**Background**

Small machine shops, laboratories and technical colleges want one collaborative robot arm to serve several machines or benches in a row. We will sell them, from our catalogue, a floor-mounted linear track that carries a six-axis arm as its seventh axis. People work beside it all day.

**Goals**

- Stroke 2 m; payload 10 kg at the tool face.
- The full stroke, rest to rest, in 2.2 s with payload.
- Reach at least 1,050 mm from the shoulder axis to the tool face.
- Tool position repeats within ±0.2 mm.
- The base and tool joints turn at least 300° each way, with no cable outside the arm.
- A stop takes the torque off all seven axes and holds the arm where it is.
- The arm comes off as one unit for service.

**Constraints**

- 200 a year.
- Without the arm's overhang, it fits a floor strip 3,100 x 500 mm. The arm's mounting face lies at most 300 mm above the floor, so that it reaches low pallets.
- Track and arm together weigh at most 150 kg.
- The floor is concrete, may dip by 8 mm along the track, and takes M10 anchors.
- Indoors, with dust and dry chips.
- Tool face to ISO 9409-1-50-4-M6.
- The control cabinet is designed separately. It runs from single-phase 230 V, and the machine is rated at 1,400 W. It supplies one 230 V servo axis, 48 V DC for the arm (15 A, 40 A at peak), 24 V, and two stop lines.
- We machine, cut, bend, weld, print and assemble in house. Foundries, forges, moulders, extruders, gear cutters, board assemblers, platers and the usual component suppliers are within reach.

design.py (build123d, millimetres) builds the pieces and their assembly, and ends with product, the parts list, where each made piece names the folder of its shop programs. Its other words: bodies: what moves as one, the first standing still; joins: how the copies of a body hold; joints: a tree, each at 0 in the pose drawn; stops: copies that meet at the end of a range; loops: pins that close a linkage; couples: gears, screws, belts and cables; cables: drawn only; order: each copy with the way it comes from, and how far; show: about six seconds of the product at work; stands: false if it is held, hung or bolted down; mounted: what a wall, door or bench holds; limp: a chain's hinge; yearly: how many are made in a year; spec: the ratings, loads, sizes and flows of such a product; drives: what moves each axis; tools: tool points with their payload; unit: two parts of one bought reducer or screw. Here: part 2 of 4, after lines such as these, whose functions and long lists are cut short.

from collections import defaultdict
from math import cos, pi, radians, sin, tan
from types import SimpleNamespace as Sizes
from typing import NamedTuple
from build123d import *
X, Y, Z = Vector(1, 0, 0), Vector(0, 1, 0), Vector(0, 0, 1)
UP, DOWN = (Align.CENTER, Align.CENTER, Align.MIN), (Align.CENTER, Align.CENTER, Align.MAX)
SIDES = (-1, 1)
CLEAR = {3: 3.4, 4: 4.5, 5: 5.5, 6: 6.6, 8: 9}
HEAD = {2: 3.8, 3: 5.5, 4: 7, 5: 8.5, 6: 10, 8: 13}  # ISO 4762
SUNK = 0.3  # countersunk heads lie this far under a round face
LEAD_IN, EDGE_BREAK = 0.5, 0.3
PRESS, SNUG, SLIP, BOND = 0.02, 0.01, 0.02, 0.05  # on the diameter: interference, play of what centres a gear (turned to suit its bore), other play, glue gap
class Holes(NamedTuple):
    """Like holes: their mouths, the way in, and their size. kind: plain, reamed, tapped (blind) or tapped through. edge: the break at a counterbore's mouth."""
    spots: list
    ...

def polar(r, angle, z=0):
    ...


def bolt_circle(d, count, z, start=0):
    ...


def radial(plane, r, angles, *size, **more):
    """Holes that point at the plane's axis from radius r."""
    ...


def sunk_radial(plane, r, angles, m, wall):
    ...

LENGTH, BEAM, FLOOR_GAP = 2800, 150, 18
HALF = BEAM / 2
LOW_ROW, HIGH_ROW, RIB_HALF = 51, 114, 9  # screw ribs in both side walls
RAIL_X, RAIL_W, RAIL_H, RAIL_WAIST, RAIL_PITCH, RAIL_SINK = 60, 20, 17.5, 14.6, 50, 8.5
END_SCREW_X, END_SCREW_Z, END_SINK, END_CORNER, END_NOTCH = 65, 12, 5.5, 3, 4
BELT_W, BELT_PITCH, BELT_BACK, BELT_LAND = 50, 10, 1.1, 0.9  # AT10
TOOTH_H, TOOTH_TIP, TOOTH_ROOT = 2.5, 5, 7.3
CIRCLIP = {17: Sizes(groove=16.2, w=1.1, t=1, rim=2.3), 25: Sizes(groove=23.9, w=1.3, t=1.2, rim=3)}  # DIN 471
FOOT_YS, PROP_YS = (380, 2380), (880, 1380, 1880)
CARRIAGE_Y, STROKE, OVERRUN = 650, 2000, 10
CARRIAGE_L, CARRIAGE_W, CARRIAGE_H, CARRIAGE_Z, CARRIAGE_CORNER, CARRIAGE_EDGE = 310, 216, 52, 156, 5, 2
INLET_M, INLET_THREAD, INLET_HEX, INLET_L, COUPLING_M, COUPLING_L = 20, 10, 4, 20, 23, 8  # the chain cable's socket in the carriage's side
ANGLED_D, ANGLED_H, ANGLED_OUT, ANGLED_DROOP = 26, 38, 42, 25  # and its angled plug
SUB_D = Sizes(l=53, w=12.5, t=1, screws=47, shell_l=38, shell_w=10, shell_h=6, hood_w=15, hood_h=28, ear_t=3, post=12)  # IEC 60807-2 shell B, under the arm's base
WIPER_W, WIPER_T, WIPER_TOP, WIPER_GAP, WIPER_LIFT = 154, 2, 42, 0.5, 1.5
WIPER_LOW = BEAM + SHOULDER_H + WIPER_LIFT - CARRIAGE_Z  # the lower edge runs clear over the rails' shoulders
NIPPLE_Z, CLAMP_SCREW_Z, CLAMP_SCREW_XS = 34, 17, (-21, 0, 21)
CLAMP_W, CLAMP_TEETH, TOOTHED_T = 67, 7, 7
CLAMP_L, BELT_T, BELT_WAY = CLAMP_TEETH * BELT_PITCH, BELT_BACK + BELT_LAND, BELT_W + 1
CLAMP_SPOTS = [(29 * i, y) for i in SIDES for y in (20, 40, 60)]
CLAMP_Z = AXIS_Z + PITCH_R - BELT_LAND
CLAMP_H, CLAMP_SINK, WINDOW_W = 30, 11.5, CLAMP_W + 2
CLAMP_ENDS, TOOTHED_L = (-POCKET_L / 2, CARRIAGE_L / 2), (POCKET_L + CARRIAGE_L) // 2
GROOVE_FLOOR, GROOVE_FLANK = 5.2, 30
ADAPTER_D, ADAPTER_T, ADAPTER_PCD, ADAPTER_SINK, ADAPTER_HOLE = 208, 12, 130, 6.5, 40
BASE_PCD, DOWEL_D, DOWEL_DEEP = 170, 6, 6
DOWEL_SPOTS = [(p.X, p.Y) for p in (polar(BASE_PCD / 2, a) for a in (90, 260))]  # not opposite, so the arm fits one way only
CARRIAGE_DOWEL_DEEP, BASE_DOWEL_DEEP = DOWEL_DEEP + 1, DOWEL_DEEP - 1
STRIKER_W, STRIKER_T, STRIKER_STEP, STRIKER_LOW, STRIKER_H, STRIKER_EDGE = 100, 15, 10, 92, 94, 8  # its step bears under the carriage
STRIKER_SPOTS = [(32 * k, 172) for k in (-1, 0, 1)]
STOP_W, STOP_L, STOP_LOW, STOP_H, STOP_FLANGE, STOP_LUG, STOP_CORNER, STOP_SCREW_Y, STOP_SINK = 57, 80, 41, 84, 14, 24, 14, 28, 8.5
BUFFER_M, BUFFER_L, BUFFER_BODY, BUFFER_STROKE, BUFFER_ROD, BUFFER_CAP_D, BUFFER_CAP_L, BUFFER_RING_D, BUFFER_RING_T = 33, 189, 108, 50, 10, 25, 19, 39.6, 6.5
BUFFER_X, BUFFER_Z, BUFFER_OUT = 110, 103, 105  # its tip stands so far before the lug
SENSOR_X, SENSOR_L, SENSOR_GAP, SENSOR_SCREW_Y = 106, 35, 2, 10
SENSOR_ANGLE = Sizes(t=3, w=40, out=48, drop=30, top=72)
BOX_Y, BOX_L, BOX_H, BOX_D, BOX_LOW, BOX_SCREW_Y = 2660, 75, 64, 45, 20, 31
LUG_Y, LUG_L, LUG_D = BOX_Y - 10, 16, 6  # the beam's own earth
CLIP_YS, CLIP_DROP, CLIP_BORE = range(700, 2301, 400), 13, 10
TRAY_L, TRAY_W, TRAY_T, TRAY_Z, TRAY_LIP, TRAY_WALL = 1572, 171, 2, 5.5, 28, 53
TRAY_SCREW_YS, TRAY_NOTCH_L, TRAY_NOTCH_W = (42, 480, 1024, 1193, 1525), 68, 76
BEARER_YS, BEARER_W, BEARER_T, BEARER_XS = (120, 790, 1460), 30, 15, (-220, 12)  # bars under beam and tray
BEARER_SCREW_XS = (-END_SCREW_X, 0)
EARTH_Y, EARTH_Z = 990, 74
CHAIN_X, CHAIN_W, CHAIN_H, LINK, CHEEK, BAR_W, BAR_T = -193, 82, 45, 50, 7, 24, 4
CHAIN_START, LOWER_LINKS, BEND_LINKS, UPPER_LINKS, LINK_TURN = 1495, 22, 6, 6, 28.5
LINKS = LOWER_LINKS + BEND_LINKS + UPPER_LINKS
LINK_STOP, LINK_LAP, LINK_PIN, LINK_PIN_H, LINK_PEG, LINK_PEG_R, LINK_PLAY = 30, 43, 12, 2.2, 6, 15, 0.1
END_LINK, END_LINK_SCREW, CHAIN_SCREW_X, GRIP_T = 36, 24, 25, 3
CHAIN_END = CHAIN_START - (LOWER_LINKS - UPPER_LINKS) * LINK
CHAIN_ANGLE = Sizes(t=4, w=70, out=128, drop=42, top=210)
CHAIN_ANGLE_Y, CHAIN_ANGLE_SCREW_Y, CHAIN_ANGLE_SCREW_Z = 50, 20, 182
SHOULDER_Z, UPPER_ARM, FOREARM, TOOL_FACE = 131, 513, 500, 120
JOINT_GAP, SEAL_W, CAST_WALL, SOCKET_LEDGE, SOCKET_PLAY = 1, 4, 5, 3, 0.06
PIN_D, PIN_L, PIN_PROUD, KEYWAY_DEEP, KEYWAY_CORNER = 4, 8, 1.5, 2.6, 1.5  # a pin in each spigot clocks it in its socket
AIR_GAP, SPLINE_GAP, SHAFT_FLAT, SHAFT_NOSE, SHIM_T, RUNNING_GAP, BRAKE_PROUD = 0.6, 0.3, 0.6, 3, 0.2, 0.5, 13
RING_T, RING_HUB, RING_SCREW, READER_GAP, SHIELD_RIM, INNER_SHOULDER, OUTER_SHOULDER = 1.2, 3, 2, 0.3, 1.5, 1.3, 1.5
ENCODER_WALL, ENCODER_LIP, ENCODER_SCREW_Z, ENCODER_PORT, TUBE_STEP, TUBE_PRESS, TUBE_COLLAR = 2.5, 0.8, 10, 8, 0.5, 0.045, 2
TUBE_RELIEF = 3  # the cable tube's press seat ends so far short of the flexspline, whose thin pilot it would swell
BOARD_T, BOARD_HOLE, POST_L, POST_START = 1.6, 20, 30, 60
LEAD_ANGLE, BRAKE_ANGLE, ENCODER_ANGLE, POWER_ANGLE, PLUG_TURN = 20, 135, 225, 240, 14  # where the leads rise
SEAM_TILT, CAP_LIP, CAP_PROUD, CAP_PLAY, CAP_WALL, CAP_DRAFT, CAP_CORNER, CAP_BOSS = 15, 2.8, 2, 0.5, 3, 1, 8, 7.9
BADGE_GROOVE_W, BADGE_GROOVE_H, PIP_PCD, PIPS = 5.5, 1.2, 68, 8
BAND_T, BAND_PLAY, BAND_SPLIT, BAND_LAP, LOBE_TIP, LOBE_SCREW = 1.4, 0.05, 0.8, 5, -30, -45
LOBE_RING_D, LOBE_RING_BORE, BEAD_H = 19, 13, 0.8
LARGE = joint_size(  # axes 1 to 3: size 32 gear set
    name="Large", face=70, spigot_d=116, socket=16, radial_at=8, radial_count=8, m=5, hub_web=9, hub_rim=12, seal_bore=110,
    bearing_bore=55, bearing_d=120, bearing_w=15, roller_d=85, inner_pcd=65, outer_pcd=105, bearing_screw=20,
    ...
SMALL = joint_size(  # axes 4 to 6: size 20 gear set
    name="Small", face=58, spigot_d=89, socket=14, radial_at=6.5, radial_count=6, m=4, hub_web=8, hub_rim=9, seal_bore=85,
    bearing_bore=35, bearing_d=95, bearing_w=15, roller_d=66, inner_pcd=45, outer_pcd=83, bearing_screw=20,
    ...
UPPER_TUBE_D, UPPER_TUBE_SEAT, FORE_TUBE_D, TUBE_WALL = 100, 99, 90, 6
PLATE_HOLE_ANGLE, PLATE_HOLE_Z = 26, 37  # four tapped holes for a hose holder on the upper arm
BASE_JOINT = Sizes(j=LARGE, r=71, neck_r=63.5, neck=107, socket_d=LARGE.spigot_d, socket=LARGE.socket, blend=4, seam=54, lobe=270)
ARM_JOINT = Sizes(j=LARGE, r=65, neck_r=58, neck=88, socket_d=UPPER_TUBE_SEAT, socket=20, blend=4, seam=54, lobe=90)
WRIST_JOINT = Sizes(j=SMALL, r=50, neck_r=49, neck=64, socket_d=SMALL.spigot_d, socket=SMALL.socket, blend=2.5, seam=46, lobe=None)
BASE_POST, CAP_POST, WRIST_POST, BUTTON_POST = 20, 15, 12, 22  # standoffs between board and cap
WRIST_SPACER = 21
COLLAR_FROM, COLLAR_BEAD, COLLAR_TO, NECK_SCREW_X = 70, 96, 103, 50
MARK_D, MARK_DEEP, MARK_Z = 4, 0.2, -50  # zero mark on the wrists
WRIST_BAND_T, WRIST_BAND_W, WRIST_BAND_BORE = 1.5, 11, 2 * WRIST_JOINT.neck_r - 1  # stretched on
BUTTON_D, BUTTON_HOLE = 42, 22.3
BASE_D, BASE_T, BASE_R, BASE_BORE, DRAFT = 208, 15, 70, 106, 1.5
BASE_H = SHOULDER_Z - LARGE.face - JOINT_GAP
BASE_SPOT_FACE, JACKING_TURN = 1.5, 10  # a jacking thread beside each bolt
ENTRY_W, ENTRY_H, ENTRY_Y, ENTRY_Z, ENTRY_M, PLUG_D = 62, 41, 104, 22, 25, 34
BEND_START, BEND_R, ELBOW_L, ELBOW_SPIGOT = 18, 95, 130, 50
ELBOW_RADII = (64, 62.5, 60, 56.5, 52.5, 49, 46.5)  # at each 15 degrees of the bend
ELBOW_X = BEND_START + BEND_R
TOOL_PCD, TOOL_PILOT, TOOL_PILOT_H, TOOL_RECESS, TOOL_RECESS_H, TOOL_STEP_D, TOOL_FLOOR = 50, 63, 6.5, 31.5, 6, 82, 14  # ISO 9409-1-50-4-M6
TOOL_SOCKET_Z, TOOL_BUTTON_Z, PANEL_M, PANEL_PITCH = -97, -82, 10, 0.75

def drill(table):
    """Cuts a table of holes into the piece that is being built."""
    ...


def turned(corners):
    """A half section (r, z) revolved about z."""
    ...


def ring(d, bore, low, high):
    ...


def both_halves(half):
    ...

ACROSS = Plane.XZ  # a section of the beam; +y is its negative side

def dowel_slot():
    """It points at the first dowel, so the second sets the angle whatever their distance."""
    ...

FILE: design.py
WIPER_HOLES = [Holes([*[(x, CLAMP_SCREW_Z, WIPER_T) for x in CLAMP_SCREW_XS], (0, NIPPLE_Z, WIPER_T)], -Z, CLEAR[5], WIPER_T),
               Holes([(s * RAIL_X, NIPPLE_Z, WIPER_T) for s in SIDES], -Z, 9, WIPER_T)]


def make_wiper_plate():
    with BuildPart() as plate:
        with BuildSketch():
            with Locations((0, WIPER_LOW)):
                RectangleRounded(WIPER_W, WIPER_TOP - WIPER_LOW, END_CORNER, align=(Align.CENTER, Align.MIN))
            with Locations(*[(s * RAIL_X, BEAM + RAIL_H + WIPER_GAP - CARRIAGE_Z) for s in SIDES]):
                RectangleRounded(RAIL_W + 2 * WIPER_GAP, RAIL_H, 1, align=(Align.CENTER, Align.MAX), mode=Mode.SUBTRACT)
        extrude(amount=WIPER_T)
        drill(WIPER_HOLES)
    return plate.part


def make_grease_nipple():
    with BuildPart() as nipple:
        add(turned([(0.8, -5.5), (3, -5.5), (3, 3), (2.2, 4), (2.2, 6), (3.25, 7.5), (2.2, 10), (0.8, 10)]))
        with BuildSketch():
            RegularPolygon(3.5, 6, major_radius=False)
            Circle(2, mode=Mode.SUBTRACT)
        extrude(amount=3)
    return nipple.part


# One toothed plate holds both ends of the belt against two blocks; a block has y = 0 at its outer end. The near block pulls the carriage.
CLAMP_SCREWS = Holes([(x, y, CLAMP_H) for x, y in CLAMP_SPOTS], -Z, CLEAR[4], CLAMP_H, counterbore=(7.4, CLAMP_SINK))
CLAMP_HOLES = [CLAMP_SCREWS, Holes([(x, 0, CARRIAGE_Z + CLAMP_SCREW_Z - CLAMP_Z) for x in CLAMP_SCREW_XS], Y, 5, 12, "tapped")]
TOOTHED_HOLES = [Holes([(x, s * (TOOTHED_L / 2 - y), 0) for s in SIDES for x, y in CLAMP_SPOTS], -Z, 4, TOOTHED_T, "tapped through")]
GROOVE_YS = range((BELT_PITCH - TOOTHED_L) // 2, TOOTHED_L // 2, BELT_PITCH)


def make_clamp_block():
    with BuildPart() as block:
        Box(CLAMP_W, CLAMP_L, CLAMP_H, align=(Align.CENTER, Align.MIN, Align.MIN))
        Box(BELT_WAY, CLAMP_L, BELT_T, align=(Align.CENTER, Align.MIN, Align.MIN), mode=Mode.SUBTRACT)
        drill(CLAMP_HOLES)
    return block.part


def make_toothed_plate():
    with BuildPart() as plate:
        Box(CLAMP_W, TOOTHED_L, TOOTHED_T, align=DOWN)
        with BuildSketch(Plane.YZ):
            with Locations(*[(y, 0) for y in GROOVE_YS]):
                Polygon(*both_halves([(GROOVE_FLOOR / 2, -TOOTH_H), (GROOVE_FLOOR / 2 + TOOTH_H * tan(radians(GROOVE_FLANK)), 0)]), align=None)
        extrude(amount=CLAMP_W, both=True, mode=Mode.SUBTRACT)
        drill(TOOTHED_HOLES)
    return plate.part


ADAPTER_SECTION = [(ADAPTER_HOLE / 2, 0, LEAD_IN), (ADAPTER_D / 2, 0, LEAD_IN), (ADAPTER_D / 2, ADAPTER_T, LEAD_IN), (ADAPTER_HOLE / 2, ADAPTER_T, LEAD_IN)]
ADAPTER_SCREWS = Holes(bolt_circle(ADAPTER_PCD, 6, ADAPTER_T, 30), -Z, CLEAR[6], ADAPTER_T, counterbore=(11, ADAPTER_SINK))
ADAPTER_HOLES = [ADAPTER_SCREWS, Holes(bolt_circle(BASE_PCD, 4, ADAPTER_T, 45), -Z, 8, ADAPTER_T, "tapped through"),
                 Holes([(x, y, ADAPTER_T) for x, y in DOWEL_SPOTS], -Z, DOWEL_D - PRESS, ADAPTER_T, "reamed"),
                 Holes([(s * SUB_D.screws / 2, 0, ADAPTER_T) for s in SIDES], -Z, 3, ADAPTER_T, "tapped through")]


def make_arm_adapter():
    with BuildPart() as adapter:
        add(turned(ADAPTER_SECTION))
        drill(ADAPTER_HOLES)
    return adapter.part


def make_carriage_socket():  # its contacts are left out
    with BuildPart() as socket:
        add(turned([(0, -INLET_THREAD), (INLET_M / 2, -INLET_THREAD, LEAD_IN), (INLET_M / 2, 0), (COUPLING_M / 2, 0), (COUPLING_M / 2, INLET_L, LEAD_IN), (0, INLET_L)]))
        with BuildSketch():
            RegularPolygon(COUPLING_M / 2 + 1, 6, major_radius=False)
        extrude(amount=INLET_HEX)
    return socket.part


def make_chain_plug():
    with BuildPart() as plug:
        add(turned([(0, INLET_L + 1), (COUPLING_M / 2, INLET_L + 1), (COUPLING_M / 2, INLET_L - COUPLING_L, LEAD_IN), (ANGLED_D / 2, INLET_L - COUPLING_L),
                    (ANGLED_D / 2, ANGLED_H + ANGLED_D / 2, 1), (0, ANGLED_H + ANGLED_D / 2)]))
        add(Plane((0, 0, ANGLED_H), z_dir=X) * ring(ANGLED_D - 4, 0, 0, ANGLED_OUT))  # cable gland
    return plug.part


SUB_D_SCREWS = Holes([(s * SUB_D.screws / 2, 0, SUB_D.t + SUB_D.post + SUB_D.ear_t) for s in SIDES], -Z, CLEAR[3], SUB_D.t + SUB_D.post + SUB_D.ear_t)


def sub_d_shell(play):
    """Its slanted ends let the plug in one way only."""
    with BuildPart() as shell:
        with BuildSketch(Plane.XY.offset(SUB_D.t)) as outline:
            Trapezoid(SUB_D.shell_l + play, SUB_D.shell_w - 2 + play, 80)
            fillet(outline.vertices(), 2)
        extrude(amount=SUB_D.shell_h)
    return shell.part


def make_base_socket():  # its contacts are left out
    with BuildPart() as socket:
        Box(SUB_D.l, SUB_D.w, SUB_D.t, align=UP)
        Box(SUB_D.shell_l, SUB_D.shell_w, SUB_D.shell_h, align=DOWN)
        add(sub_d_shell(0))
        drill([SUB_D_SCREWS])
    return socket.part


def make_base_plug():
    with BuildPart() as plug:
        with Locations((0, 0, 2 * SUB_D.t)):
            Box(SUB_D.shell_l + 2, SUB_D.hood_w, SUB_D.hood_h, align=UP)
        with Locations((0, 0, SUB_D.t + SUB_D.post)):
            Box(SUB_D.l + 2, SUB_D.hood_w, SUB_D.ear_t, align=UP)
        add(sub_d_shell(0.2), mode=Mode.SUBTRACT)
        drill([SUB_D_SCREWS])
    return plug.part


# ---- Stops, sensors and their wiring, on the far side ----
STRIKER_HOLES = Holes([(STRIKER_T, y, z - STRIKER_LOW) for y, z in STRIKER_SPOTS], -X, CLEAR[8], STRIKER_T)
STOP_SCREWS = Holes([(STOP_FLANGE, s * STOP_SCREW_Y, z - STOP_LOW) for s in SIDES for z in (LOW_ROW, HIGH_ROW)], -X, CLEAR[8], STOP_FLANGE, counterbore=(14, STOP_SINK))
BUFFER_THREAD = Holes([(BUFFER_X - HALF, STOP_LUG / 2, BUFFER_Z - STOP_LOW)], -Y, BUFFER_M, STOP_LUG, "tapped through")


def make_striker():
    with BuildPart() as striker:
        Box(STRIKER_T, STRIKER_W, STRIKER_H, align=(Align.MIN, Align.CENTER, Align.MIN))
        chamfer(striker.edges().group_by(Axis.Z)[0].sort_by(Axis.X)[-1], STRIKER_EDGE)  # passes the floor anchors at 8 mm
        Box(STRIKER_STEP, STRIKER_W, CARRIAGE_Z - STRIKER_LOW, align=(Align.MAX, Align.CENTER, Align.MIN))
        drill([STRIKER_HOLES])
    return striker.part


def make_stop_block():
    with BuildPart() as block:
        Box(STOP_W, STOP_LUG, STOP_H, align=(Align.MIN, Align.CENTER, Align.MIN))
        chamfer(block.edges().group_by(Axis.Z)[-1].sort_by(Axis.X)[-1], STOP_CORNER)
        Box(STOP_FLANGE, STOP_L, STOP_H, align=(Align.MIN, Align.CENTER, Align.MIN))
        drill([STOP_SCREWS, BUFFER_THREAD])
    return block.part


def make_buffer():  # one piece, with its rod out
    nose = BUFFER_BODY - BUFFER_L
    return turned([(0, -BUFFER_L), (BUFFER_M / 2, -BUFFER_L, 1), (BUFFER_M / 2, nose, 1), (BUFFER_ROD / 2, nose), (BUFFER_ROD / 2, -BUFFER_CAP_L),
                   (BUFFER_CAP_D / 2, -BUFFER_CAP_L), (BUFFER_CAP_D / 2, 0, 3), (0, 0)])


def make_buffer_lock_ring():
    with BuildPart() as nut:
        add(ring(BUFFER_RING_D, BUFFER_M, 0, BUFFER_RING_T))
        with PolarLocations(BUFFER_RING_D / 2, 4):  # for a hook spanner
            Box(3, 5, BUFFER_RING_T, align=UP, mode=Mode.SUBTRACT)
    return nut.part


def sheet_angle(a, holes):
    """A bracket with its shelf's top on z = 0 and its leg against x = 0; the inside radius is one thickness."""
    with BuildPart() as angle:
        with BuildSketch(ACROSS) as section:
            Polygon((0, 0), (0, -a.drop), (a.t, -a.drop), (a.t, -a.t), (a.out, -a.t), (a.out, 0), align=None)
            fillet(section.vertices().sort_by_distance((a.t, -a.t, 0))[0], a.t)
            fillet(section.vertices().sort_by_distance((0, 0, 0))[0], 2 * a.t)
        extrude(amount=a.w / 2, both=True)
        drill(holes)
    return angle.part


SENSOR_BRACKET_HOLES = [Holes([(SENSOR_ANGLE.t, s * SENSOR_SCREW_Y, LOW_ROW - SENSOR_ANGLE.top) for s in SIDES], -X, CLEAR[5], SENSOR_ANGLE.t),
                        Holes([(SENSOR_X - HALF, 0, 0)], -Z, 12.5, SENSOR_ANGLE.t)]


def make_sensor_bracket():
    return sheet_angle(SENSOR_ANGLE, SENSOR_BRACKET_HOLES)


def make_sensor():
    return turned([(0, -SENSOR_L), (6, -SENSOR_L, 1), (6, 0, LEAD_IN), (0, 0)])


BOX_SCREWS = Holes([(BOX_D, s * BOX_SCREW_Y, LOW_ROW - BOX_LOW) for s in SIDES], -X, CLEAR[5], BOX_D, counterbore=(10, BOX_D - 6))


def make_connector_box():  # its cable glands are left off
    with BuildPart() as box:
        Box(BOX_D, BOX_L, BOX_H, align=(Align.MIN, Align.CENTER, Align.MIN))
        fillet(box.edges().filter_by(Axis.X), 5)
        for y, z, d in ((-12, 18, 23), (14, 16, 17), (0, 46, 12)):  # sockets: motor power, feedback, sensors
            add(Plane((BOX_D, y, z), z_dir=X) * ring(d, d - 4, 0, 10))
        drill([BOX_SCREWS])
    return box.part


def make_earth_lug():
    with BuildPart() as lug:
        add(ring(12, CLEAR[6], 0, EARTH_T))
        with Locations((LUG_L / 2, 0)):
            Box(LUG_L / 2, LUG_D - 1, EARTH_T, align=UP)
        add(Plane((LUG_L, 0, LUG_D / 2 + 0.2), z_dir=X) * ring(LUG_D, 0, -LUG_D, 0))
    return lug.part


def make_cable_clip():
    with BuildPart() as clip:
        with BuildSketch(ACROSS):
            with Locations((0, 6)):
                Rectangle(2, CLIP_DROP + 6, align=(Align.MIN, Align.MAX))
            with Locations((CLIP_BORE / 2 + 1.5, -CLIP_DROP)):
                Circle(CLIP_BORE / 2 + 1)
                Circle(CLIP_BORE / 2, mode=Mode.SUBTRACT)
        extrude(amount=5, both=True)
        drill([Holes([(2, 0, 0)], -X, CLEAR[5], 2)])
    return clip.part


# ---- Tray and energy chain ----
TRAY_HOLES = [Holes([(-TRAY_T, y, LOW_ROW - TRAY_Z) for y in TRAY_SCREW_YS], X, CLEAR[6], TRAY_T),
              Holes([(CHAIN_X + HALF + s * CHAIN_SCREW_X, CHAIN_START + END_LINK_SCREW, TRAY_T) for s in SIDES], -Z, CLEAR[5], TRAY_T)]


def make_tray():
    with BuildPart() as tray:
        with BuildSketch(ACROSS) as section:
            Polygon((0, 0), (0, TRAY_WALL), (-TRAY_T, TRAY_WALL), (-TRAY_T, TRAY_T), (TRAY_T - TRAY_W, TRAY_T), (TRAY_T - TRAY_W, TRAY_LIP), (-TRAY_W, TRAY_LIP), (-TRAY_W, 0), align=None)
            fillet(section.vertices().group_by(Axis.Y)[1], TRAY_T)
            fillet(section.vertices().group_by(Axis.Y)[0], 2 * TRAY_T)
        extrude(amount=TRAY_L, dir=Y)
        with Locations((0, FOOT_YS[0], 0)):  # room for the near foot
            Box(2 * TRAY_NOTCH_W, TRAY_NOTCH_L, TRAY_WALL, align=UP, mode=Mode.SUBTRACT)
        drill(TRAY_HOLES)
    return tray.part


BEARER_HOLES = Holes([(x, 0, TRAY_Z - BEARER_T) for x in BEARER_SCREW_XS], Z, CLEAR[6], BEARER_T - TRAY_Z)


def make_tray_bearer():
    with BuildPart() as bearer:
        with Locations((BEARER_XS[0], 0, TRAY_Z)):
            Box(BEARER_XS[1] - BEARER_XS[0], BEARER_W, BEARER_T, align=(Align.MIN, Align.CENTER, Align.MAX))
        Box(BEAM + 2, BEARER_W, TRAY_Z, align=UP, mode=Mode.SUBTRACT)
        drill([BEARER_HOLES])
    return bearer.part


CHAIN_BRACKET_HOLES = [
    Holes([(CHAIN_ANGLE.t, s * CHAIN_ANGLE_SCREW_Y, CHAIN_ANGLE_SCREW_Z - CHAIN_ANGLE.top) for s in SIDES], -X, CLEAR[6], CHAIN_ANGLE.t),
    Holes([(-CHAIN_X - CARRIAGE_W / 2 + s * CHAIN_SCREW_X, CARRIAGE_Y + CHAIN_ANGLE_Y - CHAIN_END - END_LINK_SCREW, 0) for s in SIDES], -Z, CLEAR[5], CHAIN_ANGLE.t)]


def make_chain_bracket():
    return sheet_angle(CHAIN_ANGLE, CHAIN_BRACKET_HOLES)


def chain_turns(travel=0):
    """The angle at each pin, from the fixed end on. The bend rolls along at half the carriage's speed."""
    middle, half = LOWER_LINKS + BEND_LINKS / 2 - travel / (2 * LINK), 90 / LINK_TURN
    return [round(LINK_TURN * max(0, min(k + 0.5, middle + half) - max(k - 0.5, middle - half)), 2) for k in range(LINKS)]


def chain_pins():
    """A frame on each pin, with x along the link that starts there and z across the chain."""
    pins = [Plane.YZ.offset(CHAIN_X).location * Pos(CHAIN_START, TRAY_Z + TRAY_T + CHAIN_H / 2) * Rot(0, 0, 180)]
    for turn in chain_turns():
        pins[-1] *= Rot(0, 0, -turn)
        pins.append(pins[-1] * Pos(LINK, 0))
    return pins


def link_cheeks(start, end):
    """Each cheek laps outside the link before and inside the next. A peg in a curved slot stops the chain straight, and at its bend radius."""
    r, relief, leaf = CHAIN_H / 2, CHAIN_H / 2 * tan(radians(LINK_STOP / 2)), CHEEK / 2
    lap = Plane.XY.offset(CHAIN_W / 2 - leaf)
    with BuildPart() as cheeks:
        for side, own, other in ((1, 0, LINK), (-1, LINK, 0)):
            with BuildSketch(lap):
                Polygon(*[(LINK / 2 + x, y) for x, y in both_halves([(LINK / 2 - LINK_PLAY - relief, -r), (LINK / 2 - LINK_PLAY, 0), (LINK / 2 - LINK_PLAY, r)])], align=None)
                with Locations((own, 0)):
                    Circle(LINK_LAP / 2)
                with Locations((other, 0)):
                    Circle(LINK_LAP / 2 + LINK_PLAY, mode=Mode.SUBTRACT)
                with Locations(((start + end) / 2, 0)):
                    Rectangle(end - start, 2 * CHAIN_H, mode=Mode.INTERSECT)
            extrude(amount=side * leaf)
        with BuildSketch(lap):
            Circle(LINK_PIN / 2 + LINK_PLAY)
            SlotArc(Edge.make_circle(LINK_PEG_R, start_angle=180, end_angle=180 + LINK_STOP), LINK_PEG + 2 * LINK_PLAY)
        extrude(amount=LINK_PIN_H + LINK_PLAY, mode=Mode.SUBTRACT)
        if end > LINK:
            for x, d in ((LINK, LINK_PIN), (LINK - LINK_PEG_R, LINK_PEG)):
                add(lap * Pos(x, 0) * ring(d, 0, 0, LINK_PIN_H))
        mirror(about=Plane.XY)
    return cheeks.part


def make_chain_link():
    with BuildPart() as link:
        with Locations(*[(LINK / 2, s * (CHAIN_H - BAR_T) / 2) for s in SIDES]):
            Box(BAR_W, BAR_T, CHAIN_W - 2 * CHEEK)
        add(link_cheeks(-LINK, 2 * LINK))
    return link.part


def end_link(pin, out):
    """Half a link on the pin at x, with a floor that is screwed down; out: the way it points."""
    with BuildPart() as link:
        with Locations((pin + out * (END_LINK + BAR_T) / 2, -out * (CHAIN_H - BAR_T) / 2)):
            Box(END_LINK - BAR_T, BAR_T, CHAIN_W - 2 * CHEEK)
        add(link_cheeks(*sorted((pin - out * LINK, pin + out * END_LINK))))
        drill([Holes([(pin + out * END_LINK_SCREW, -out * CHAIN_H / 2, s * CHAIN_SCREW_X) for s in SIDES], out * Y, CLEAR[5], BAR_T)])
    return link.part


def make_fixed_end_link():
    return end_link(LINK, -1)


def make_moving_end_link():
    return end_link(0, 1)


GRIP_HOLES = Holes([(s * CHAIN_SCREW_X, 0, GRIP_T) for s in SIDES], -Z, CLEAR[5], GRIP_T)
GRIP_Z, GRIP_L, ARM_CABLE = CHAIN_H / 2 - BAR_T, 18, 12


def cable_post():
    with BuildPart() as post:
        Box(2 * CHAIN_SCREW_X + 14, GRIP_L, GRIP_T, align=UP)
        Box(26, GRIP_L, GRIP_Z, align=UP)
        add(Plane((0, 0, GRIP_Z), z_dir=Y) * ring(26, 0, -GRIP_L / 2, GRIP_L / 2))
        drill([GRIP_HOLES])
    return post.part


def make_strain_relief():  # its two halves are drawn as one
    with BuildPart() as grip:
        add(cable_post())
        drill([Holes([(0, GRIP_L / 2, GRIP_Z)], -Y, ARM_CABLE + 0.2, GRIP_L)])
    return grip.part


def make_arm_connector():
    with BuildPart() as socket:
        add(cable_post())
        add(Plane((0, GRIP_L / 2, GRIP_Z), z_dir=Y) * ring(23, 19, 0, 10))
    return socket.part


EARTH_T, EARTH_END = 1.6, Vector(TRAY_SCREW_YS[2] - EARTH_Y, EARTH_Z - LOW_ROW)


def make_earth_strap():
    with BuildPart() as strap:
        with BuildSketch():
            SlotCenterPoint(EARTH_END / 2, EARTH_END, 13)
        extrude(amount=EARTH_T)
        with Locations(EARTH_END):
            Cylinder(6, TRAY_T, align=DOWN)
        with Locations((0, 0), EARTH_END):
            Hole(CLEAR[6] / 2)
    return strap.part


NECK = Plane.YZ
NECK_KEY, HUB_KEY, ELBOW_KEY = 180, 90, 270


def seam_plane(h, rise=0):
    return Plane((0, 0, h.seam + rise), x_dir=(cos(radians(SEAM_TILT)), 0, sin(radians(SEAM_TILT))), z_dir=(-sin(radians(SEAM_TILT)), 0, cos(radians(SEAM_TILT))))


def keyway_length(j):
    return j.radial_at + PIN_D / 2 + 1


def keyway(j, d, angle):
    """The slot for a spigot's clocking pin, below z = 0."""
    with BuildPart() as slot:
        with BuildSketch():
            with PolarLocations(d / 2, 1, start_angle=angle):
                RectangleRounded(2 * KEYWAY_DEEP, PIN_D + SLIP, KEYWAY_CORNER)
        extrude(amount=-keyway_length(j))
    return slot.part


def pin_hole(plane, d, angle):
    return radial(plane, d / 2, [angle], PIN_D - PRESS, PIN_L - PIN_PROUD, "reamed")[0]


def socket_bore(j, d, depth, key_angle):
    """The room for a hub or tube, below z = 0."""
    r = (d + SOCKET_PLAY) / 2
    with BuildPart() as room:
        add(turned([(0, -depth), (r, -depth), (r, -LEAD_IN), (r + LEAD_IN, 0), (0, 0)]))
        add(keyway(j, d, key_angle))
    return room.part


def housing_skin(h, extra=0):
    """Barrel and neck with their blend, each end longer by extra."""
    with BuildPart() as skin:
        with Locations(Pos(0, 0, -h.j.face - extra) * Rot(0, 0, 180)):
            Cylinder(h.r, h.j.face + h.seam + h.r / 2 + 2 * extra, align=UP)
        with BuildSketch(NECK.rotated((90, 0, 0))):
            Circle(h.neck_r)
        extrude(amount=h.neck + extra)
        fillet(skin.edges().filter_by(GeomType.BSPLINE), h.blend)
    return skin.part


def housing_room(h, stock=0, extra=0):
    """The hollow: bearing bore, web, gear seat, motor room and neck. stock is left on what is machined."""
    j, top = h.j, h.seam + h.r / 2 + extra
    with BuildPart() as room:
        add(NECK * ring(h.socket_d - 2 * SOCKET_LEDGE, 0, 0, h.neck + extra))
        add(Rot(0, 0, 180) * ring(min(j.bearing_d + 8, 2 * h.r - 1), 0, -j.face, j.z_pilot), mode=Mode.SUBTRACT)
        add(Rot(0, 0, 180) * turned([
            (0, -j.face - extra), (j.bearing_d / 2 - stock, -j.face - extra), (j.bearing_d / 2 - stock, j.z_web - stock, stock), (j.web_bore / 2, j.z_web - stock),
            (j.web_bore / 2, j.z_spline + stock), (j.spline_d / 2 - stock, j.z_spline + stock, stock), (j.spline_d / 2 - stock, j.z_pilot),
            (h.r - CAST_WALL, j.z_pilot), (h.r - CAST_WALL, top), (0, top)]))
    return room.part


def neck_screws(h):
    return sunk_radial(NECK.offset(h.neck - h.j.radial_at), h.neck_r, h.j.angles, h.j.m, h.neck_r - h.socket_d / 2)


def band_screw(h, out=0, size=(3, 5, "tapped")):
    return radial(Plane.XY.offset(LOBE_SCREW), h.r + out, [h.lobe], *size)


def collar_screw(out=0, size=(3, 9, "tapped through")):
    return radial(NECK.offset(ARM_JOINT.neck - LARGE.radial_at), ARM_JOINT.neck_r + out, [270], *size)


NECK_THREAD = radial(NECK.offset(NECK_SCREW_X), ARM_JOINT.neck_r, [0], 5, 14, "tapped through")  # for a hose holder, shut by a screw


def gear_screws(j):
    return bolt_circle(j.spline_pcd, 4, j.z_spline, 15) + bolt_circle(j.spline_pcd, 4, j.z_spline, 75)


def housing_holes(h):
    j = h.j
    return [Holes(bolt_circle(j.outer_pcd, 8, j.z_web, 22.5), Z, j.m, j.bearing_screw - j.bearing_w + j.m + 2.5, "tapped"),
            Holes(gear_screws(j), -Z, j.gear_m, j.spline_screw - j.spline_w - j.flange_t + 1.5, "tapped"),
            Holes(bolt_circle(j.spline_pcd, 4, j.z_spline, 45), -Z, j.gear_m, j.tie_bolt - j.z_back + j.z_spline + 1.5, "tapped"),
            *neck_screws(h), *(band_screw(h) if h.lobe else radial(Plane.XY.offset(MARK_Z), h.r, [270], MARK_D, MARK_DEEP)),
            *(collar_screw() + NECK_THREAD if h is ARM_JOINT else [])]


def housing(h):
    j = h.j
    with BuildPart() as casting:
        add(housing_skin(h))
        split(bisect_by=seam_plane(h), keep=Keep.BOTTOM)
        add(housing_room(h), mode=Mode.SUBTRACT)
        add(NECK.offset(h.neck) * socket_bore(j, h.socket_d, h.socket, NECK_KEY), mode=Mode.SUBTRACT)
        with Locations((0, 0, -j.face)):
            Cone(j.bearing_d / 2 + LEAD_IN, j.bearing_d / 2 - LEAD_IN, 2 * LEAD_IN, align=UP, mode=Mode.SUBTRACT)
        drill(housing_holes(h))
    return casting.part


def make_base_housing():
    return housing(BASE_JOINT)


def make_arm_housing():
    return housing(ARM_JOINT)


def make_wrist_housing():
    return housing(WRIST_JOINT)


BASE_SCREWS = Holes(bolt_circle(BASE_PCD, 4, BASE_T, 45), -Z, CLEAR[8], BASE_T, counterbore=(16, BASE_SPOT_FACE), edge=EDGE_BREAK)
BASE_RADIAL = sunk_radial(Plane.XY.offset(BASE_H - LARGE.radial_at), BASE_R + 0.4, LARGE.angles, LARGE.m, BASE_R - LARGE.spigot_d / 2)
BASE_HOLES = [BASE_SCREWS, Holes([(*DOWEL_SPOTS[0], 0)], Z, DOWEL_D, BASE_DOWEL_DEEP, "reamed"), *BASE_RADIAL,
              Holes(bolt_circle(BASE_PCD, 4, 0, 45 + JACKING_TURN), Z, 6, BASE_T, "tapped through"),
              Holes([(0, -ENTRY_Y, ENTRY_Z)], Y, 20, ENTRY_Y - BASE_BORE / 2 + 2), Holes([(0, -ENTRY_Y, ENTRY_Z)], Y, ENTRY_M, 11, "tapped")]


def base_casting(stock=0):
    """Flange, column and the box of the side entry, all drafted from the underside."""
    lean = tan(radians(DRAFT))
    foot_r = BASE_R + lean * (BASE_H - BASE_T)
    with BuildPart() as base:
        with BuildSketch(Plane.XZ) as section:
            Polygon((BASE_BORE / 2 - lean * stock, -stock), (BASE_D / 2 + lean * stock, -stock), (BASE_D / 2 - lean * BASE_T, BASE_T), (foot_r, BASE_T),
                    (BASE_R - lean * stock, BASE_H + stock), (BASE_BORE / 2 + lean * (BASE_H + stock), BASE_H + stock), align=None)
            fillet(section.vertices().group_by(Axis.Y)[1], 4)
        revolve(axis=Axis.Z)
        with BuildSketch(Plane.XY.offset(-stock)):
            with Locations((0, -BASE_R + 8)):
                RectangleRounded(ENTRY_W, ENTRY_Y - BASE_R + 11, 4, align=(Align.CENTER, Align.MAX))
        extrude(amount=ENTRY_H + stock, taper=DRAFT)
    return base.part


def make_arm_base():
    with BuildPart() as base:
        add(base_casting())
        split(bisect_by=Plane.XZ.offset(ENTRY_Y), keep=Keep.BOTTOM)
        add(Pos(0, 0, BASE_H) * socket_bore(LARGE, LARGE.spigot_d, LARGE.socket, HUB_KEY), mode=Mode.SUBTRACT)
        extrude(dowel_slot(), amount=BASE_DOWEL_DEEP, dir=Z, mode=Mode.SUBTRACT)
        drill(BASE_HOLES)
    return base.part


def make_entry_plug():
    with BuildPart() as plug:
        add(turned([(0, -8), (ENTRY_M / 2, -8, 1), (ENTRY_M / 2, 0), (PLUG_D / 2, 0), (PLUG_D / 2, 7, 1.5), (0, 7)]))
        with Locations((0, 0, 7)):
            Box(16, 2, 4, mode=Mode.SUBTRACT)
    return plug.part


ELBOW_END = Plane((ELBOW_X, ELBOW_L, 0), x_dir=X, z_dir=Y)
FORE_TUBE_SEAT = 79  # bored for the elbow's spigot
ELBOW_SPIGOT_D = FORE_TUBE_SEAT - 2 * BOND  # bonded with epoxy: 150 N m press on it with 5 MPa
SPLICE_ANGLES = (-30, 30, 90)  # three screws clock the tube and keep it on
ELBOW_BORE = 64
ELBOW_RADIAL = sunk_radial(NECK.offset(LARGE.radial_at), ELBOW_RADII[0], LARGE.angles, LARGE.m, ELBOW_RADII[0] - LARGE.spigot_d / 2)
ELBOW_HOLES = [*ELBOW_RADIAL, *radial(ELBOW_END.offset(ELBOW_SPIGOT / 2), ELBOW_SPIGOT_D / 2, SPLICE_ANGLES, SMALL.m, 8, "tapped through")]


def elbow_bend(radii, end_r):
    """A horn through round sections along the bend, and on to the tube."""
    with BuildPart() as horn:
        for k, r in enumerate(radii):
            a = 90 * k / (len(radii) - 1)
            with BuildSketch(Plane(Vector(BEND_START, BEND_R) + polar(BEND_R, a - 90), x_dir=polar(1, a + 90), z_dir=polar(1, a))):
                Circle(r)
        with BuildSketch(Plane(ELBOW_END.origin, x_dir=-X, z_dir=Y)):
            Circle(end_r)
        loft()
    return horn.part


def elbow_skin():
    with BuildPart() as skin:
        add(elbow_bend(ELBOW_RADII, FORE_TUBE_D / 2))
        add(NECK * ring(2 * ELBOW_RADII[0], 0, 0, BEND_START))
    return skin.part


def elbow_room(extra=0):
    mouth_r = LARGE.spigot_d / 2 - SOCKET_LEDGE
    with BuildPart() as room:
        add(elbow_bend([min(r - CAST_WALL, mouth_r) for r in ELBOW_RADII], ELBOW_BORE / 2))
        add(NECK * ring(2 * mouth_r, 0, -extra, BEND_START))
        add(ELBOW_END * Rot(0, 0, 180) * ring(ELBOW_BORE, 0, 0, ELBOW_SPIGOT + extra))
    return room.part


def make_elbow():  # the forearm is parted into this casting and a tube
    with BuildPart() as elbow:
        add(elbow_skin())
        add(ELBOW_END * turned([(0, 0), (ELBOW_SPIGOT_D / 2, 0), (ELBOW_SPIGOT_D / 2, ELBOW_SPIGOT, LEAD_IN), (0, ELBOW_SPIGOT)]))
        add(elbow_room(), mode=Mode.SUBTRACT)
        add(Plane.ZY * socket_bore(LARGE, LARGE.spigot_d, LARGE.socket, ELBOW_KEY), mode=Mode.SUBTRACT)
        drill(ELBOW_HOLES)
    return elbow.part


# ---- Arm tubes and tool flange ----
UPPER_TUBE_L = UPPER_ARM - 2 * (ARM_JOINT.neck - ARM_JOINT.socket)
UPPER_TUBE_RING = UPPER_TUBE_L / 2 - ARM_JOINT.socket + LARGE.radial_at
UPPER_TUBE_PINS = [pin_hole(Plane.XY.offset(s * UPPER_TUBE_RING), UPPER_TUBE_SEAT, 90) for s in SIDES]
UPPER_TUBE_HOLES = [hole for s in SIDES for z, angles in ((UPPER_TUBE_RING, LARGE.angles), (PLATE_HOLE_Z, [180 + i * PLATE_HOLE_ANGLE for i in SIDES]))
                    for hole in radial(Plane.XY.offset(s * z), UPPER_TUBE_D / 2, angles, LARGE.m, TUBE_WALL + 1, "tapped through")] + UPPER_TUBE_PINS
FORE_TUBE_L = FOREARM - ELBOW_L - WRIST_JOINT.neck + WRIST_JOINT.socket
FORE_TUBE_SCREWS = sunk_radial(Plane.XY.offset(ELBOW_SPIGOT / 2), FORE_TUBE_D / 2, SPLICE_ANGLES, SMALL.m, TUBE_WALL)
FORE_TUBE_RING = Plane.XY.offset(FORE_TUBE_L - SMALL.socket + SMALL.radial_at)
FORE_TUBE_PIN = pin_hole(FORE_TUBE_RING, SMALL.spigot_d, 270)
FORE_TUBE_HOLES = [*FORE_TUBE_SCREWS, *radial(FORE_TUBE_RING, FORE_TUBE_D / 2, [a + 90 for a in SMALL.angles], SMALL.m, TUBE_WALL + 1, "tapped through"), FORE_TUBE_PIN]

def tube_seat(h):
    """What is cut from a drawn tube's end, below z = 0, so that it fits a housing's socket."""
    r, far = h.socket_d / 2, -h.socket - LEAD_IN
    return turned([(r - LEAD_IN, 0), (r, -LEAD_IN), (r, far), (r + TUBE_WALL, far), (r + TUBE_WALL, 0)])


def make_upper_arm_tube():
    with BuildPart() as tube:
        add(ring(UPPER_TUBE_D, UPPER_TUBE_D - 2 * TUBE_WALL, -UPPER_TUBE_L / 2, UPPER_TUBE_L / 2))
        for s in SIDES:
            add(Plane((0, 0, s * UPPER_TUBE_L / 2), x_dir=X, z_dir=s * Z) * tube_seat(ARM_JOINT), mode=Mode.SUBTRACT)
        drill(UPPER_TUBE_HOLES)
    return tube.part


def make_forearm_tube():
    with BuildPart() as tube:
        add(ring(FORE_TUBE_D, FORE_TUBE_D - 2 * TUBE_WALL, 0, FORE_TUBE_L))
        drill([Holes([(0, 0, 0)], Z, FORE_TUBE_SEAT, ELBOW_SPIGOT + 1, countersink=FORE_TUBE_SEAT + 2 * LEAD_IN)])
        add(Pos(0, 0, FORE_TUBE_L) * tube_seat(WRIST_JOINT), mode=Mode.SUBTRACT)
        drill(FORE_TUBE_HOLES)
    return tube.part


TOOL_R, TOOL_TOP, TOOL_ROOM_R = WRIST_JOINT.neck_r, -SMALL.face - JOINT_GAP, SMALL.spigot_d / 2 - SOCKET_LEDGE
TOOL_SECTION = [(0, TOOL_RECESS_H - TOOL_FACE), (TOOL_RECESS / 2, TOOL_RECESS_H - TOOL_FACE), (TOOL_RECESS / 2, -TOOL_FACE, LEAD_IN), (TOOL_PILOT / 2, -TOOL_FACE, LEAD_IN),
                (TOOL_PILOT / 2, TOOL_PILOT_H - TOOL_FACE), (TOOL_STEP_D / 2, TOOL_PILOT_H - TOOL_FACE, 1), (TOOL_STEP_D / 2, 10 - TOOL_FACE), (TOOL_R, 10 - TOOL_FACE, 2), (TOOL_R, TOOL_TOP),
                ((SMALL.spigot_d + SOCKET_PLAY) / 2, TOOL_TOP, LEAD_IN), ((SMALL.spigot_d + SOCKET_PLAY) / 2, TOOL_TOP - SMALL.socket), (TOOL_ROOM_R, TOOL_TOP - SMALL.socket),
                (TOOL_ROOM_R, TOOL_FLOOR - TOOL_FACE), (0, TOOL_FLOOR - TOOL_FACE)]
TOOL_RADIAL = sunk_radial(Plane.XY.offset(TOOL_TOP - SMALL.radial_at), TOOL_R, [a + 90 for a in SMALL.angles], SMALL.m, TOOL_R - SMALL.spigot_d / 2)
TOOL_SOCKET_HOLE, TOOL_BUTTON_HOLE = [radial(Plane.XY.offset(z), TOOL_R, [270], PANEL_M, TOOL_R - TOOL_ROOM_R + 1, "tapped through", counterbore=(seat, 0.8), fine=PANEL_PITCH)[0]
                                      for z, seat in ((TOOL_SOCKET_Z, 15), (TOOL_BUTTON_Z, 13))]
TOOL_HOLES = [Holes(bolt_circle(TOOL_PCD, 4, -TOOL_FACE, 45), Z, 6, 9, "tapped"), Holes([(TOOL_PCD / 2, 0, -TOOL_FACE)], Z, 6, 7, "reamed"),
              *TOOL_RADIAL, TOOL_SOCKET_HOLE, TOOL_BUTTON_HOLE]


def make_tool_flange():
    with BuildPart() as flange:
        add(turned(TOOL_SECTION))
        add(Pos(0, 0, TOOL_TOP) * keyway(SMALL, SMALL.spigot_d, HUB_KEY), mode=Mode.SUBTRACT)
        drill(TOOL_HOLES)
    return flange.part


def make_tool_socket():
    with BuildPart() as socket:
        Cylinder(PANEL_M / 2, 9, align=DOWN)
        with BuildSketch():
            RegularPolygon(6, 6, major_radius=False)
        extrude(amount=3)
        add(ring(8, 5.4, -4, 3), mode=Mode.SUBTRACT)  # for an M8 plug, IEC 61076-2-104
    return socket.part


def make_tool_button():
    return turned([(0, -9), (PANEL_M / 2, -9), (PANEL_M / 2, 0), (6, 0), (6, 1.5), (3.5, 1.5), (3.5, 2.5, LEAD_IN), (0, 2.5)])


# ---- Caps, bands and collars ----
def cap_top(h, post):
    return h.j.z_board + BOARD_T + post + CAP_BOSS


def cap_screws(h, post):
    return Holes(bolt_circle(h.j.post_pcd, 3, cap_top(h, post), POST_START), -Z, CLEAR[3], CAP_BOSS, countersink=2.24 * 3 + 2 * SUNK)


def cap_form(h, out, top, corner):
    """A drafted dome that stands out from the barrel by so much at the seam."""
    lean = tan(radians(CAP_DRAFT))
    with BuildPart() as dome:
        Cone(h.r + out + lean * h.seam, h.r + out - lean * (top - h.seam), top, align=UP)
        fillet(dome.edges().sort_by(Axis.Z)[-1], corner)
    return dome.part


def cap(h, post):
    top = cap_top(h, post)
    with BuildPart() as shell:
        add(cap_form(h, CAP_PROUD, top, CAP_CORNER))
        add(cap_form(h, CAP_PROUD - CAP_WALL, top - CAP_WALL, CAP_CORNER - CAP_WALL), mode=Mode.SUBTRACT)
        split(bisect_by=seam_plane(h, -CAP_LIP), keep=Keep.TOP)
        add(ring(2 * (h.r + CAP_PLAY), 0, 0, top).split(seam_plane(h), Keep.BOTTOM), mode=Mode.SUBTRACT)  # the lip laps over the housing
        add(ring(h.r, h.r - 2 * BADGE_GROOVE_W, top - BADGE_GROOVE_H, top), mode=Mode.SUBTRACT)  # groove round the badge
        with Locations(*bolt_circle(h.j.post_pcd, 3, top - CAP_BOSS, POST_START)):
            Cone(3.8, 4.2, CAP_BOSS - 1, align=UP)
        fillet(shell.edges(Select.NEW), CAP_WALL / 4)
        drill([cap_screws(h, post)])
    return shell.part


def make_base_cap():
    return cap(BASE_JOINT, BASE_POST)


def make_arm_cap():
    return cap(ARM_JOINT, CAP_POST)


def make_wrist_cap():
    return cap(WRIST_JOINT, WRIST_POST)


def make_button_cap():
    with BuildPart() as shell:
        add(cap(WRIST_JOINT, BUTTON_POST))
        with Locations(*bolt_circle(PIP_PCD, PIPS, cap_top(WRIST_JOINT, BUTTON_POST), 180)[1:]):  # finger pips; a screw takes the first one's place
            Cone(3.5, 2.5, 0.6, align=UP)
        Hole(BUTTON_HOLE / 2)
    return shell.part


def make_free_drive_button():
    r = BUTTON_HOLE / 2
    return turned([(0, -10), (r - 0.5, -10), (r + 0.4, -CAP_WALL), (r - 0.1, -CAP_WALL), (r - 0.1, 0), (BUTTON_D / 2 - 4, 0), (BUTTON_D / 2 - 4, 2.5, 1), (0, 2.5)])


def joint_band(h):
    """A split band over the socket's screws, with a lobe that is screwed to the barrel."""
    low, high, r = -h.j.face - JOINT_GAP - h.j.socket, BAND_LAP - h.j.face, h.r + BAND_T + 1
    with BuildPart() as band:
        with BuildSketch(Plane.XZ):
            with BuildLine():
                Spline((-r, high), (-0.45 * r, (high + LOBE_TIP) / 2), (0, LOBE_TIP), (0.45 * r, (high + LOBE_TIP) / 2), (r, high), tangents=[X, X])
                Polyline((r, high), (r, low), (-r, low), (-r, high))
            make_face()
        extrude(amount=r, dir=polar(1, h.lobe))
        with Locations(polar(r / 2, h.lobe + 180, low)):
            Box(2 * r, r, high - low, align=UP)
            Box(BAND_SPLIT, r, high - low, align=UP, mode=Mode.SUBTRACT)
        add(Rot(0, 0, h.lobe + 180) * ring(2 * (h.r + BAND_T), 2 * (h.r + BAND_PLAY), low - 1, 0), mode=Mode.INTERSECT)
        bead = Plane((0, 0, LOBE_SCREW), z_dir=polar(1, h.lobe)) * ring(LOBE_RING_D, LOBE_RING_BORE, 0, r)
        add(bead & Rot(0, 0, h.lobe + 180) * ring(2 * (h.r + BAND_T + BEAD_H), 2 * h.r + BAND_T, low, 0))
        drill(band_screw(h, BAND_T, (CLEAR[3], 2 * BAND_T)))
    return band.part


def make_base_band():
    return joint_band(BASE_JOINT)


def make_arm_band():
    return joint_band(ARM_JOINT)


def make_tube_collar():
    r, tube_r, knee = ARM_JOINT.neck_r, UPPER_TUBE_D / 2 + 0.2, ARM_JOINT.neck
    bead_r = (r + tube_r) / 2 + BAND_T
    with BuildPart() as collar:
        add(NECK * Rot(0, 0, 180) * turned([(r + BAND_PLAY, COLLAR_FROM), (r + BAND_T, COLLAR_FROM), (r + BAND_T, knee + 0.5, 1.5), (bead_r + BEAD_H, COLLAR_BEAD), (bead_r, COLLAR_BEAD),
                                            (tube_r + BAND_T, COLLAR_TO), (tube_r, COLLAR_TO), (r + BAND_PLAY, knee)]))
        Box(2 * COLLAR_TO, 2 * r, BAND_SPLIT, align=(Align.MIN, Align.MAX, Align.CENTER), mode=Mode.SUBTRACT)
        drill(collar_screw(BAND_T, (CLEAR[3], 2 * BAND_T)))
    return collar.part


def make_wrist_band():
    return ring(WRIST_BAND_BORE + 2 * WRIST_BAND_T, WRIST_BAND_BORE, -WRIST_BAND_W, 0)


# ---- Inside a joint ----
def hub_section(j, spacer=0):
    neck, r, bore = -j.face - JOINT_GAP, j.spigot_d / 2, (j.tube_d + TUBE_STEP) / 2
    end, pilot = neck - spacer - j.socket, j.z_web + j.boss_h - 1
    rim = [(r, neck - spacer + 0.3), (TOOL_R + 0.5, neck - spacer + 0.3, LEAD_IN), (TOOL_R + 0.5, neck, LEAD_IN)] if spacer else [(r, neck, LEAD_IN)]
    return [(r - j.hub_rim, end, LEAD_IN), (r, end, 2 * LEAD_IN), *rim, (j.seal_bore / 2, neck), (j.seal_bore / 2, j.z_bearing - 0.5, LEAD_IN),
            (j.roller_d / 2 - 4, j.z_bearing - 0.5), (j.roller_d / 2 - 4.5, j.z_bearing), ((j.bearing_bore - SNUG) / 2, j.z_bearing), ((j.bearing_bore - SNUG) / 2, j.z_web - SHIM_T, LEAD_IN),
            ((j.boss_bore - SNUG) / 2, j.z_web - SHIM_T), ((j.boss_bore - SNUG) / 2, pilot, LEAD_IN), (bore, pilot, LEAD_IN), (bore, j.z_dish), (r - j.hub_rim, j.z_dish)]


def hub_holes(j, spacer=0):
    spigot = Plane.XY.offset(-j.face - JOINT_GAP - spacer - j.radial_at)
    return [Holes(bolt_circle(j.inner_pcd, 8, j.z_dish), Z, CLEAR[j.m], j.hub_web),
            Holes(bolt_circle(j.boss_pcd, 8, j.z_web - SHIM_T), -Z, j.cup_m, j.cup_screw - j.boss_h + 2, "tapped"),
            *radial(spigot, j.spigot_d / 2, [a + 90 for a in j.angles], j.m, j.hub_rim + 1, "tapped through"), pin_hole(spigot, j.spigot_d, HUB_KEY)]


def hub(j, spacer=0):
    with BuildPart() as piece:
        add(turned(hub_section(j, spacer)))
        drill(hub_holes(j, spacer))
    return piece.part


def make_large_hub():
    return hub(LARGE)


def make_small_hub():
    return hub(SMALL)


def make_long_hub():
    return hub(SMALL, WRIST_SPACER)


def cable_tube_section(j):
    """Pressed into the hub up to its collar; the far end has a shoulder for the output encoder's ring, and runs in a bearing."""
    bore, seat, journal, low, step = j.tube_bore / 2, (j.tube_d + TUBE_STEP + TUBE_PRESS) / 2, (j.journal_d - SNUG) / 2, j.z_dish - TUBE_COLLAR, j.z_web - TUBE_RELIEF
    return [(bore, low, LEAD_IN), (seat + 1, low, 0.3), (seat + 1, j.z_dish), (seat, j.z_dish), (seat, step), (j.tube_d / 2, step + 1),
            (j.tube_d / 2, j.z_output_ring), (journal, j.z_output_ring), (journal, j.z_tube, 0.3), (bore, j.z_tube, 0.4)]


def cable_tube(j):
    return turned(cable_tube_section(j))


def make_large_cable_tube():
    return cable_tube(LARGE)


def make_small_cable_tube():
    return cable_tube(SMALL)


def motor_housing_section(j):
    lip, seat, flange, ball = j.ball_d / 2 - OUTER_SHOULDER, (j.stator_d + BOND) / 2, (j.spline_d - SNUG) / 2, (j.ball_d + SLIP) / 2
    return [(lip, j.z_motor), (flange, j.z_motor, LEAD_IN), (flange, j.z_flange, LEAD_IN), (j.sleeve_d / 2, j.z_flange), (j.sleeve_d / 2, j.z_shield, LEAD_IN),
            (seat, j.z_shield, LEAD_IN), (seat, j.z_stack), (j.stator_d / 2 - 1, j.z_stack), (j.stator_d / 2 - 1, j.z_wall),
            (ball, j.z_wall, LEAD_IN), (ball, j.z_ball), (lip, j.z_ball)]


def motor_housing_holes(j):
    return [Holes(bolt_circle(j.spline_pcd, 12, j.z_motor, 15), Z, CLEAR[j.gear_m], j.flange_t), *radial(Plane.XY.offset(j.z_lead), j.sleeve_d / 2, [LEAD_ANGLE], j.bush_d + 0.1, 4)]


def motor_housing(j):
    with BuildPart() as piece:
        add(turned(motor_housing_section(j)))
        drill(motor_housing_holes(j))
    return piece.part


def make_large_motor_housing():
    return motor_housing(LARGE)


def make_small_motor_housing():
    return motor_housing(SMALL)


def make_lead_bush(j):
    return ring(j.bush_d, j.bush_d - 1, 0, 2.8)


def shield_section(j):
    """The rear bearing slides in it against a wave washer; the brake is centred in its back."""
    lip, seat, low, recess = j.wave.bore / 2, (j.ball_d + SLIP) / 2, j.z_shield - SHIELD_RIM, (j.sleeve_d + SLIP) / 2
    pilot, floor = (j.brake_d + SLIP) / 2, j.z_shield + j.ball_w + j.wave.high
    return [(recess, low, 0.3), (j.shield_d / 2, low, LEAD_IN), (j.shield_d / 2, j.z_back, LEAD_IN), (pilot, j.z_back, 0.3), (pilot, j.z_brake), (lip, j.z_brake), (lip, floor),
            (seat, floor), (seat, j.z_shield, LEAD_IN), (recess, j.z_shield)]


def shield_holes(j):
    through = j.z_back - j.z_shield + SHIELD_RIM
    return [Holes(bolt_circle(j.spline_pcd, 4, j.z_back, 45), -Z, CLEAR[j.gear_m], through),
            Holes(bolt_circle(j.post_pcd, 3, j.z_back, POST_START), -Z, 3, through, "tapped through"),
            Holes(bolt_circle(j.brake_pcd, 3, j.z_brake, POST_START), -Z, 3, j.shield_t, "tapped through")]


def end_shield(j):
    with BuildPart() as piece:
        add(turned(shield_section(j)))
        split(bisect_by=NECK.offset(j.shield_flat), keep=Keep.BOTTOM)  # the leads pass this flat
        drill(shield_holes(j))
    return piece.part


def make_large_end_shield():
    return end_shield(LARGE)


def make_small_end_shield():
    return end_shield(SMALL)


def make_wave_washer(j):
    """Three waves, at working height; free, it stands more than twice as high."""
    rise = (j.wave.high - j.wave.t) / 2
    rims = [Edge.make_spline([polar(d / 2, a, rise + rise * cos(radians(3 * a))) for a in range(0, 360, 10)], periodic=True) for d in (j.wave.bore, j.wave.d)]
    with BuildPart() as washer:
        extrude(Face.make_surface_from_curves(*rims), amount=j.wave.t, dir=Z)
    return washer.part


def rotor_shaft_section(j):
    bore, journal, shoulder, seat = j.tube_d / 2 + RUNNING_GAP, (j.shaft_d + PRESS / 2) / 2, j.shaft_d / 2 + INNER_SHOULDER, (j.rotor_bore - BOND) / 2
    low, high = j.z_nose, j.z_output_ring - RUNNING_GAP
    return [(bore, low), (journal, low, LEAD_IN), (journal, j.z_wall), (shoulder, j.z_wall), (shoulder, j.z_stack - 2), (j.rotor_bore / 2 + 1.5, j.z_stack - 2),
            (j.rotor_bore / 2 + 1.5, j.z_stack), (seat, j.z_stack), (seat, j.z_stack + j.stack, LEAD_IN), (shoulder, j.z_stack + j.stack),
            (shoulder, j.z_shield), (journal, j.z_shield), (journal, high, LEAD_IN), (bore, high)]


def flat_spans(j):
    """Where the shaft has its flats: under the wave generator, and under brake disc and encoder ring."""
    return [(j.z_nose, j.z_motor - 1), (j.z_brake + 1, j.z_output_ring)]


def rotor_shaft(j):
    c = CIRCLIP[j.shaft_d]
    with BuildPart() as shaft:
        add(turned(rotor_shaft_section(j)))
        add(ring(j.shaft_d + 1, c.groove, j.z_cam - c.w, j.z_cam), mode=Mode.SUBTRACT)
        for low, high in flat_spans(j):
            with Locations((-j.shaft_d / 2, 0, low)):
                Box(2 * SHAFT_FLAT, j.shaft_d, high - low, align=UP, mode=Mode.SUBTRACT)
    return shaft.part


def make_large_rotor_shaft():
    return rotor_shaft(LARGE)


def make_small_rotor_shaft():
    return rotor_shaft(SMALL)


def flatted_bore(j, d, low, high):
    """A bore for the rotor shaft, with a flat from low to high."""
    with BuildPart() as bore:
        add(ring(d, 0, j.z_nose, j.z_tube))
        with Locations((-(j.shaft_d + SLIP) / 2, 0, low)):
            Box(2 * SHAFT_FLAT, j.shaft_d, high - low, align=UP, mode=Mode.SUBTRACT)
    return bore.part


def edged_ring(d, bore, low, high, edge=0.4):
    return turned([(bore / 2, low, edge), (d / 2, low, edge), (d / 2, high, edge), (bore / 2, high, edge)])


def outer_ring_holes(j):
    return Holes(bolt_circle(j.outer_pcd, 8, j.z_bearing, 22.5), Z, CLEAR[j.m], j.bearing_w, counterbore=(HEAD[j.m] + 1, j.m + 0.4))


def inner_ring_holes(j):
    return Holes(bolt_circle(j.inner_pcd, 8, j.z_bearing), Z, j.m, j.bearing_w)


def make_output_bearing_outer(j):
    with BuildPart() as piece:
        add(edged_ring(j.bearing_d, j.roller_d + 0.3, j.z_bearing, j.z_web))
        drill([outer_ring_holes(j)])
    return piece.part


def make_output_bearing_inner(j):
    with BuildPart() as piece:
        add(edged_ring(j.roller_d - 0.3, j.bearing_bore, j.z_bearing, j.z_web - 0.5))
        drill([inner_ring_holes(j)])
    return piece.part


def make_seal(j):  # as fitted, with its lip spread by the hub
    outer, inner, low = j.bearing_d / 2, j.seal_bore / 2, -j.face
    return turned([(inner + 1, low), (outer, low), (outer, low + SEAL_W), (outer - 1.2, low + SEAL_W), (outer - 1.2, low + 1.2),
                   (inner + 1.8, low + 1.2), (inner + 1, low + SEAL_W - 0.5), (inner, low + SEAL_W - 0.5), (inner, low + SEAL_W - 1.5)])


def make_face_seal(j):
    """Keeps the gear's grease out of the gap between cable tube and rotor shaft; as fitted."""
    tip = (j.shaft_d - j.tube_d) / 2 - SHAFT_FLAT - 0.1
    return turned([(j.tube_d / 2 + r, j.z_nose - z) for r, z in ((-0.3, 4.5), (2, 4.5), (2, 2.2), (0.5, 2), (tip, 0), (tip - 0.4, 0), (-0.3, 1.8))])


def make_friction_shim(j):
    """Raises the friction under the flexspline's boss from 0.15 to 0.5, so that it keeps its place in a collision."""
    with BuildPart() as shim:
        add(ring(j.boss_d, j.boss_bore + 0.2, j.z_web - SHIM_T, j.z_web))
        drill([cup_holes(j)._replace(depth=j.boss_h + 1)])
    return shim.part


def make_circular_spline(j):
    with BuildPart() as piece:
        add(edged_ring(j.spline_d - SNUG, j.teeth_d + SPLINE_GAP, j.z_spline, j.z_motor))
        drill([Holes(bolt_circle(j.spline_pcd, 12, j.z_motor, 15), -Z, CLEAR[j.gear_m], j.spline_w)])
    return piece.part


def cup_holes(j):
    """At a friction of 0.15, eight M8 carry 600 N m in the large joints, and eight M5 carry 140 in the small."""
    return Holes(bolt_circle(j.boss_pcd, 8, j.z_web + j.boss_h), -Z, CLEAR[j.cup_m], j.boss_h)


def make_flexspline(j):  # round and without teeth
    r, floor = (j.teeth_d - SPLINE_GAP) / 2, j.z_web + 2
    with BuildPart() as cup:
        add(turned([(j.boss_bore / 2, j.z_web, 0.4), (j.boss_d / 2, j.z_web), (j.boss_d / 2, floor), (r, floor, 0.6), (r, j.z_motor - 1), (r - 0.8, j.z_motor - 1),
                    (r - 0.8, floor + 0.8), (j.boss_d / 2, floor + 0.8), (j.boss_d / 2, j.z_web + j.boss_h), (j.boss_bore / 2, j.z_web + j.boss_h)]))
        drill([cup_holes(j)])
    return cup.part


def make_wave_generator(j):
    """Pressed on until its hub meets the front bearing; a circlip takes the thrust the other way."""
    d, low, high, hub_r = j.teeth_d - 2 * SPLINE_GAP - 1.6, j.z_cam, j.z_motor - 1, j.shaft_d / 2 + INNER_SHOULDER
    with BuildPart() as cam:
        add(turned([(0, low), (d / 2, low, 0.4), (d / 2, high, 0.4), (hub_r, high), (hub_r, j.z_ball), (0, j.z_ball)]))
        add(flatted_bore(j, j.shaft_d, low, high - RUNNING_GAP), mode=Mode.SUBTRACT)
        for z in (low, high - 1):  # the gap between the rings of its thin bearing
            add(ring(d - 3, 0.78 * d, z, z + 1), mode=Mode.SUBTRACT)
    return cam.part
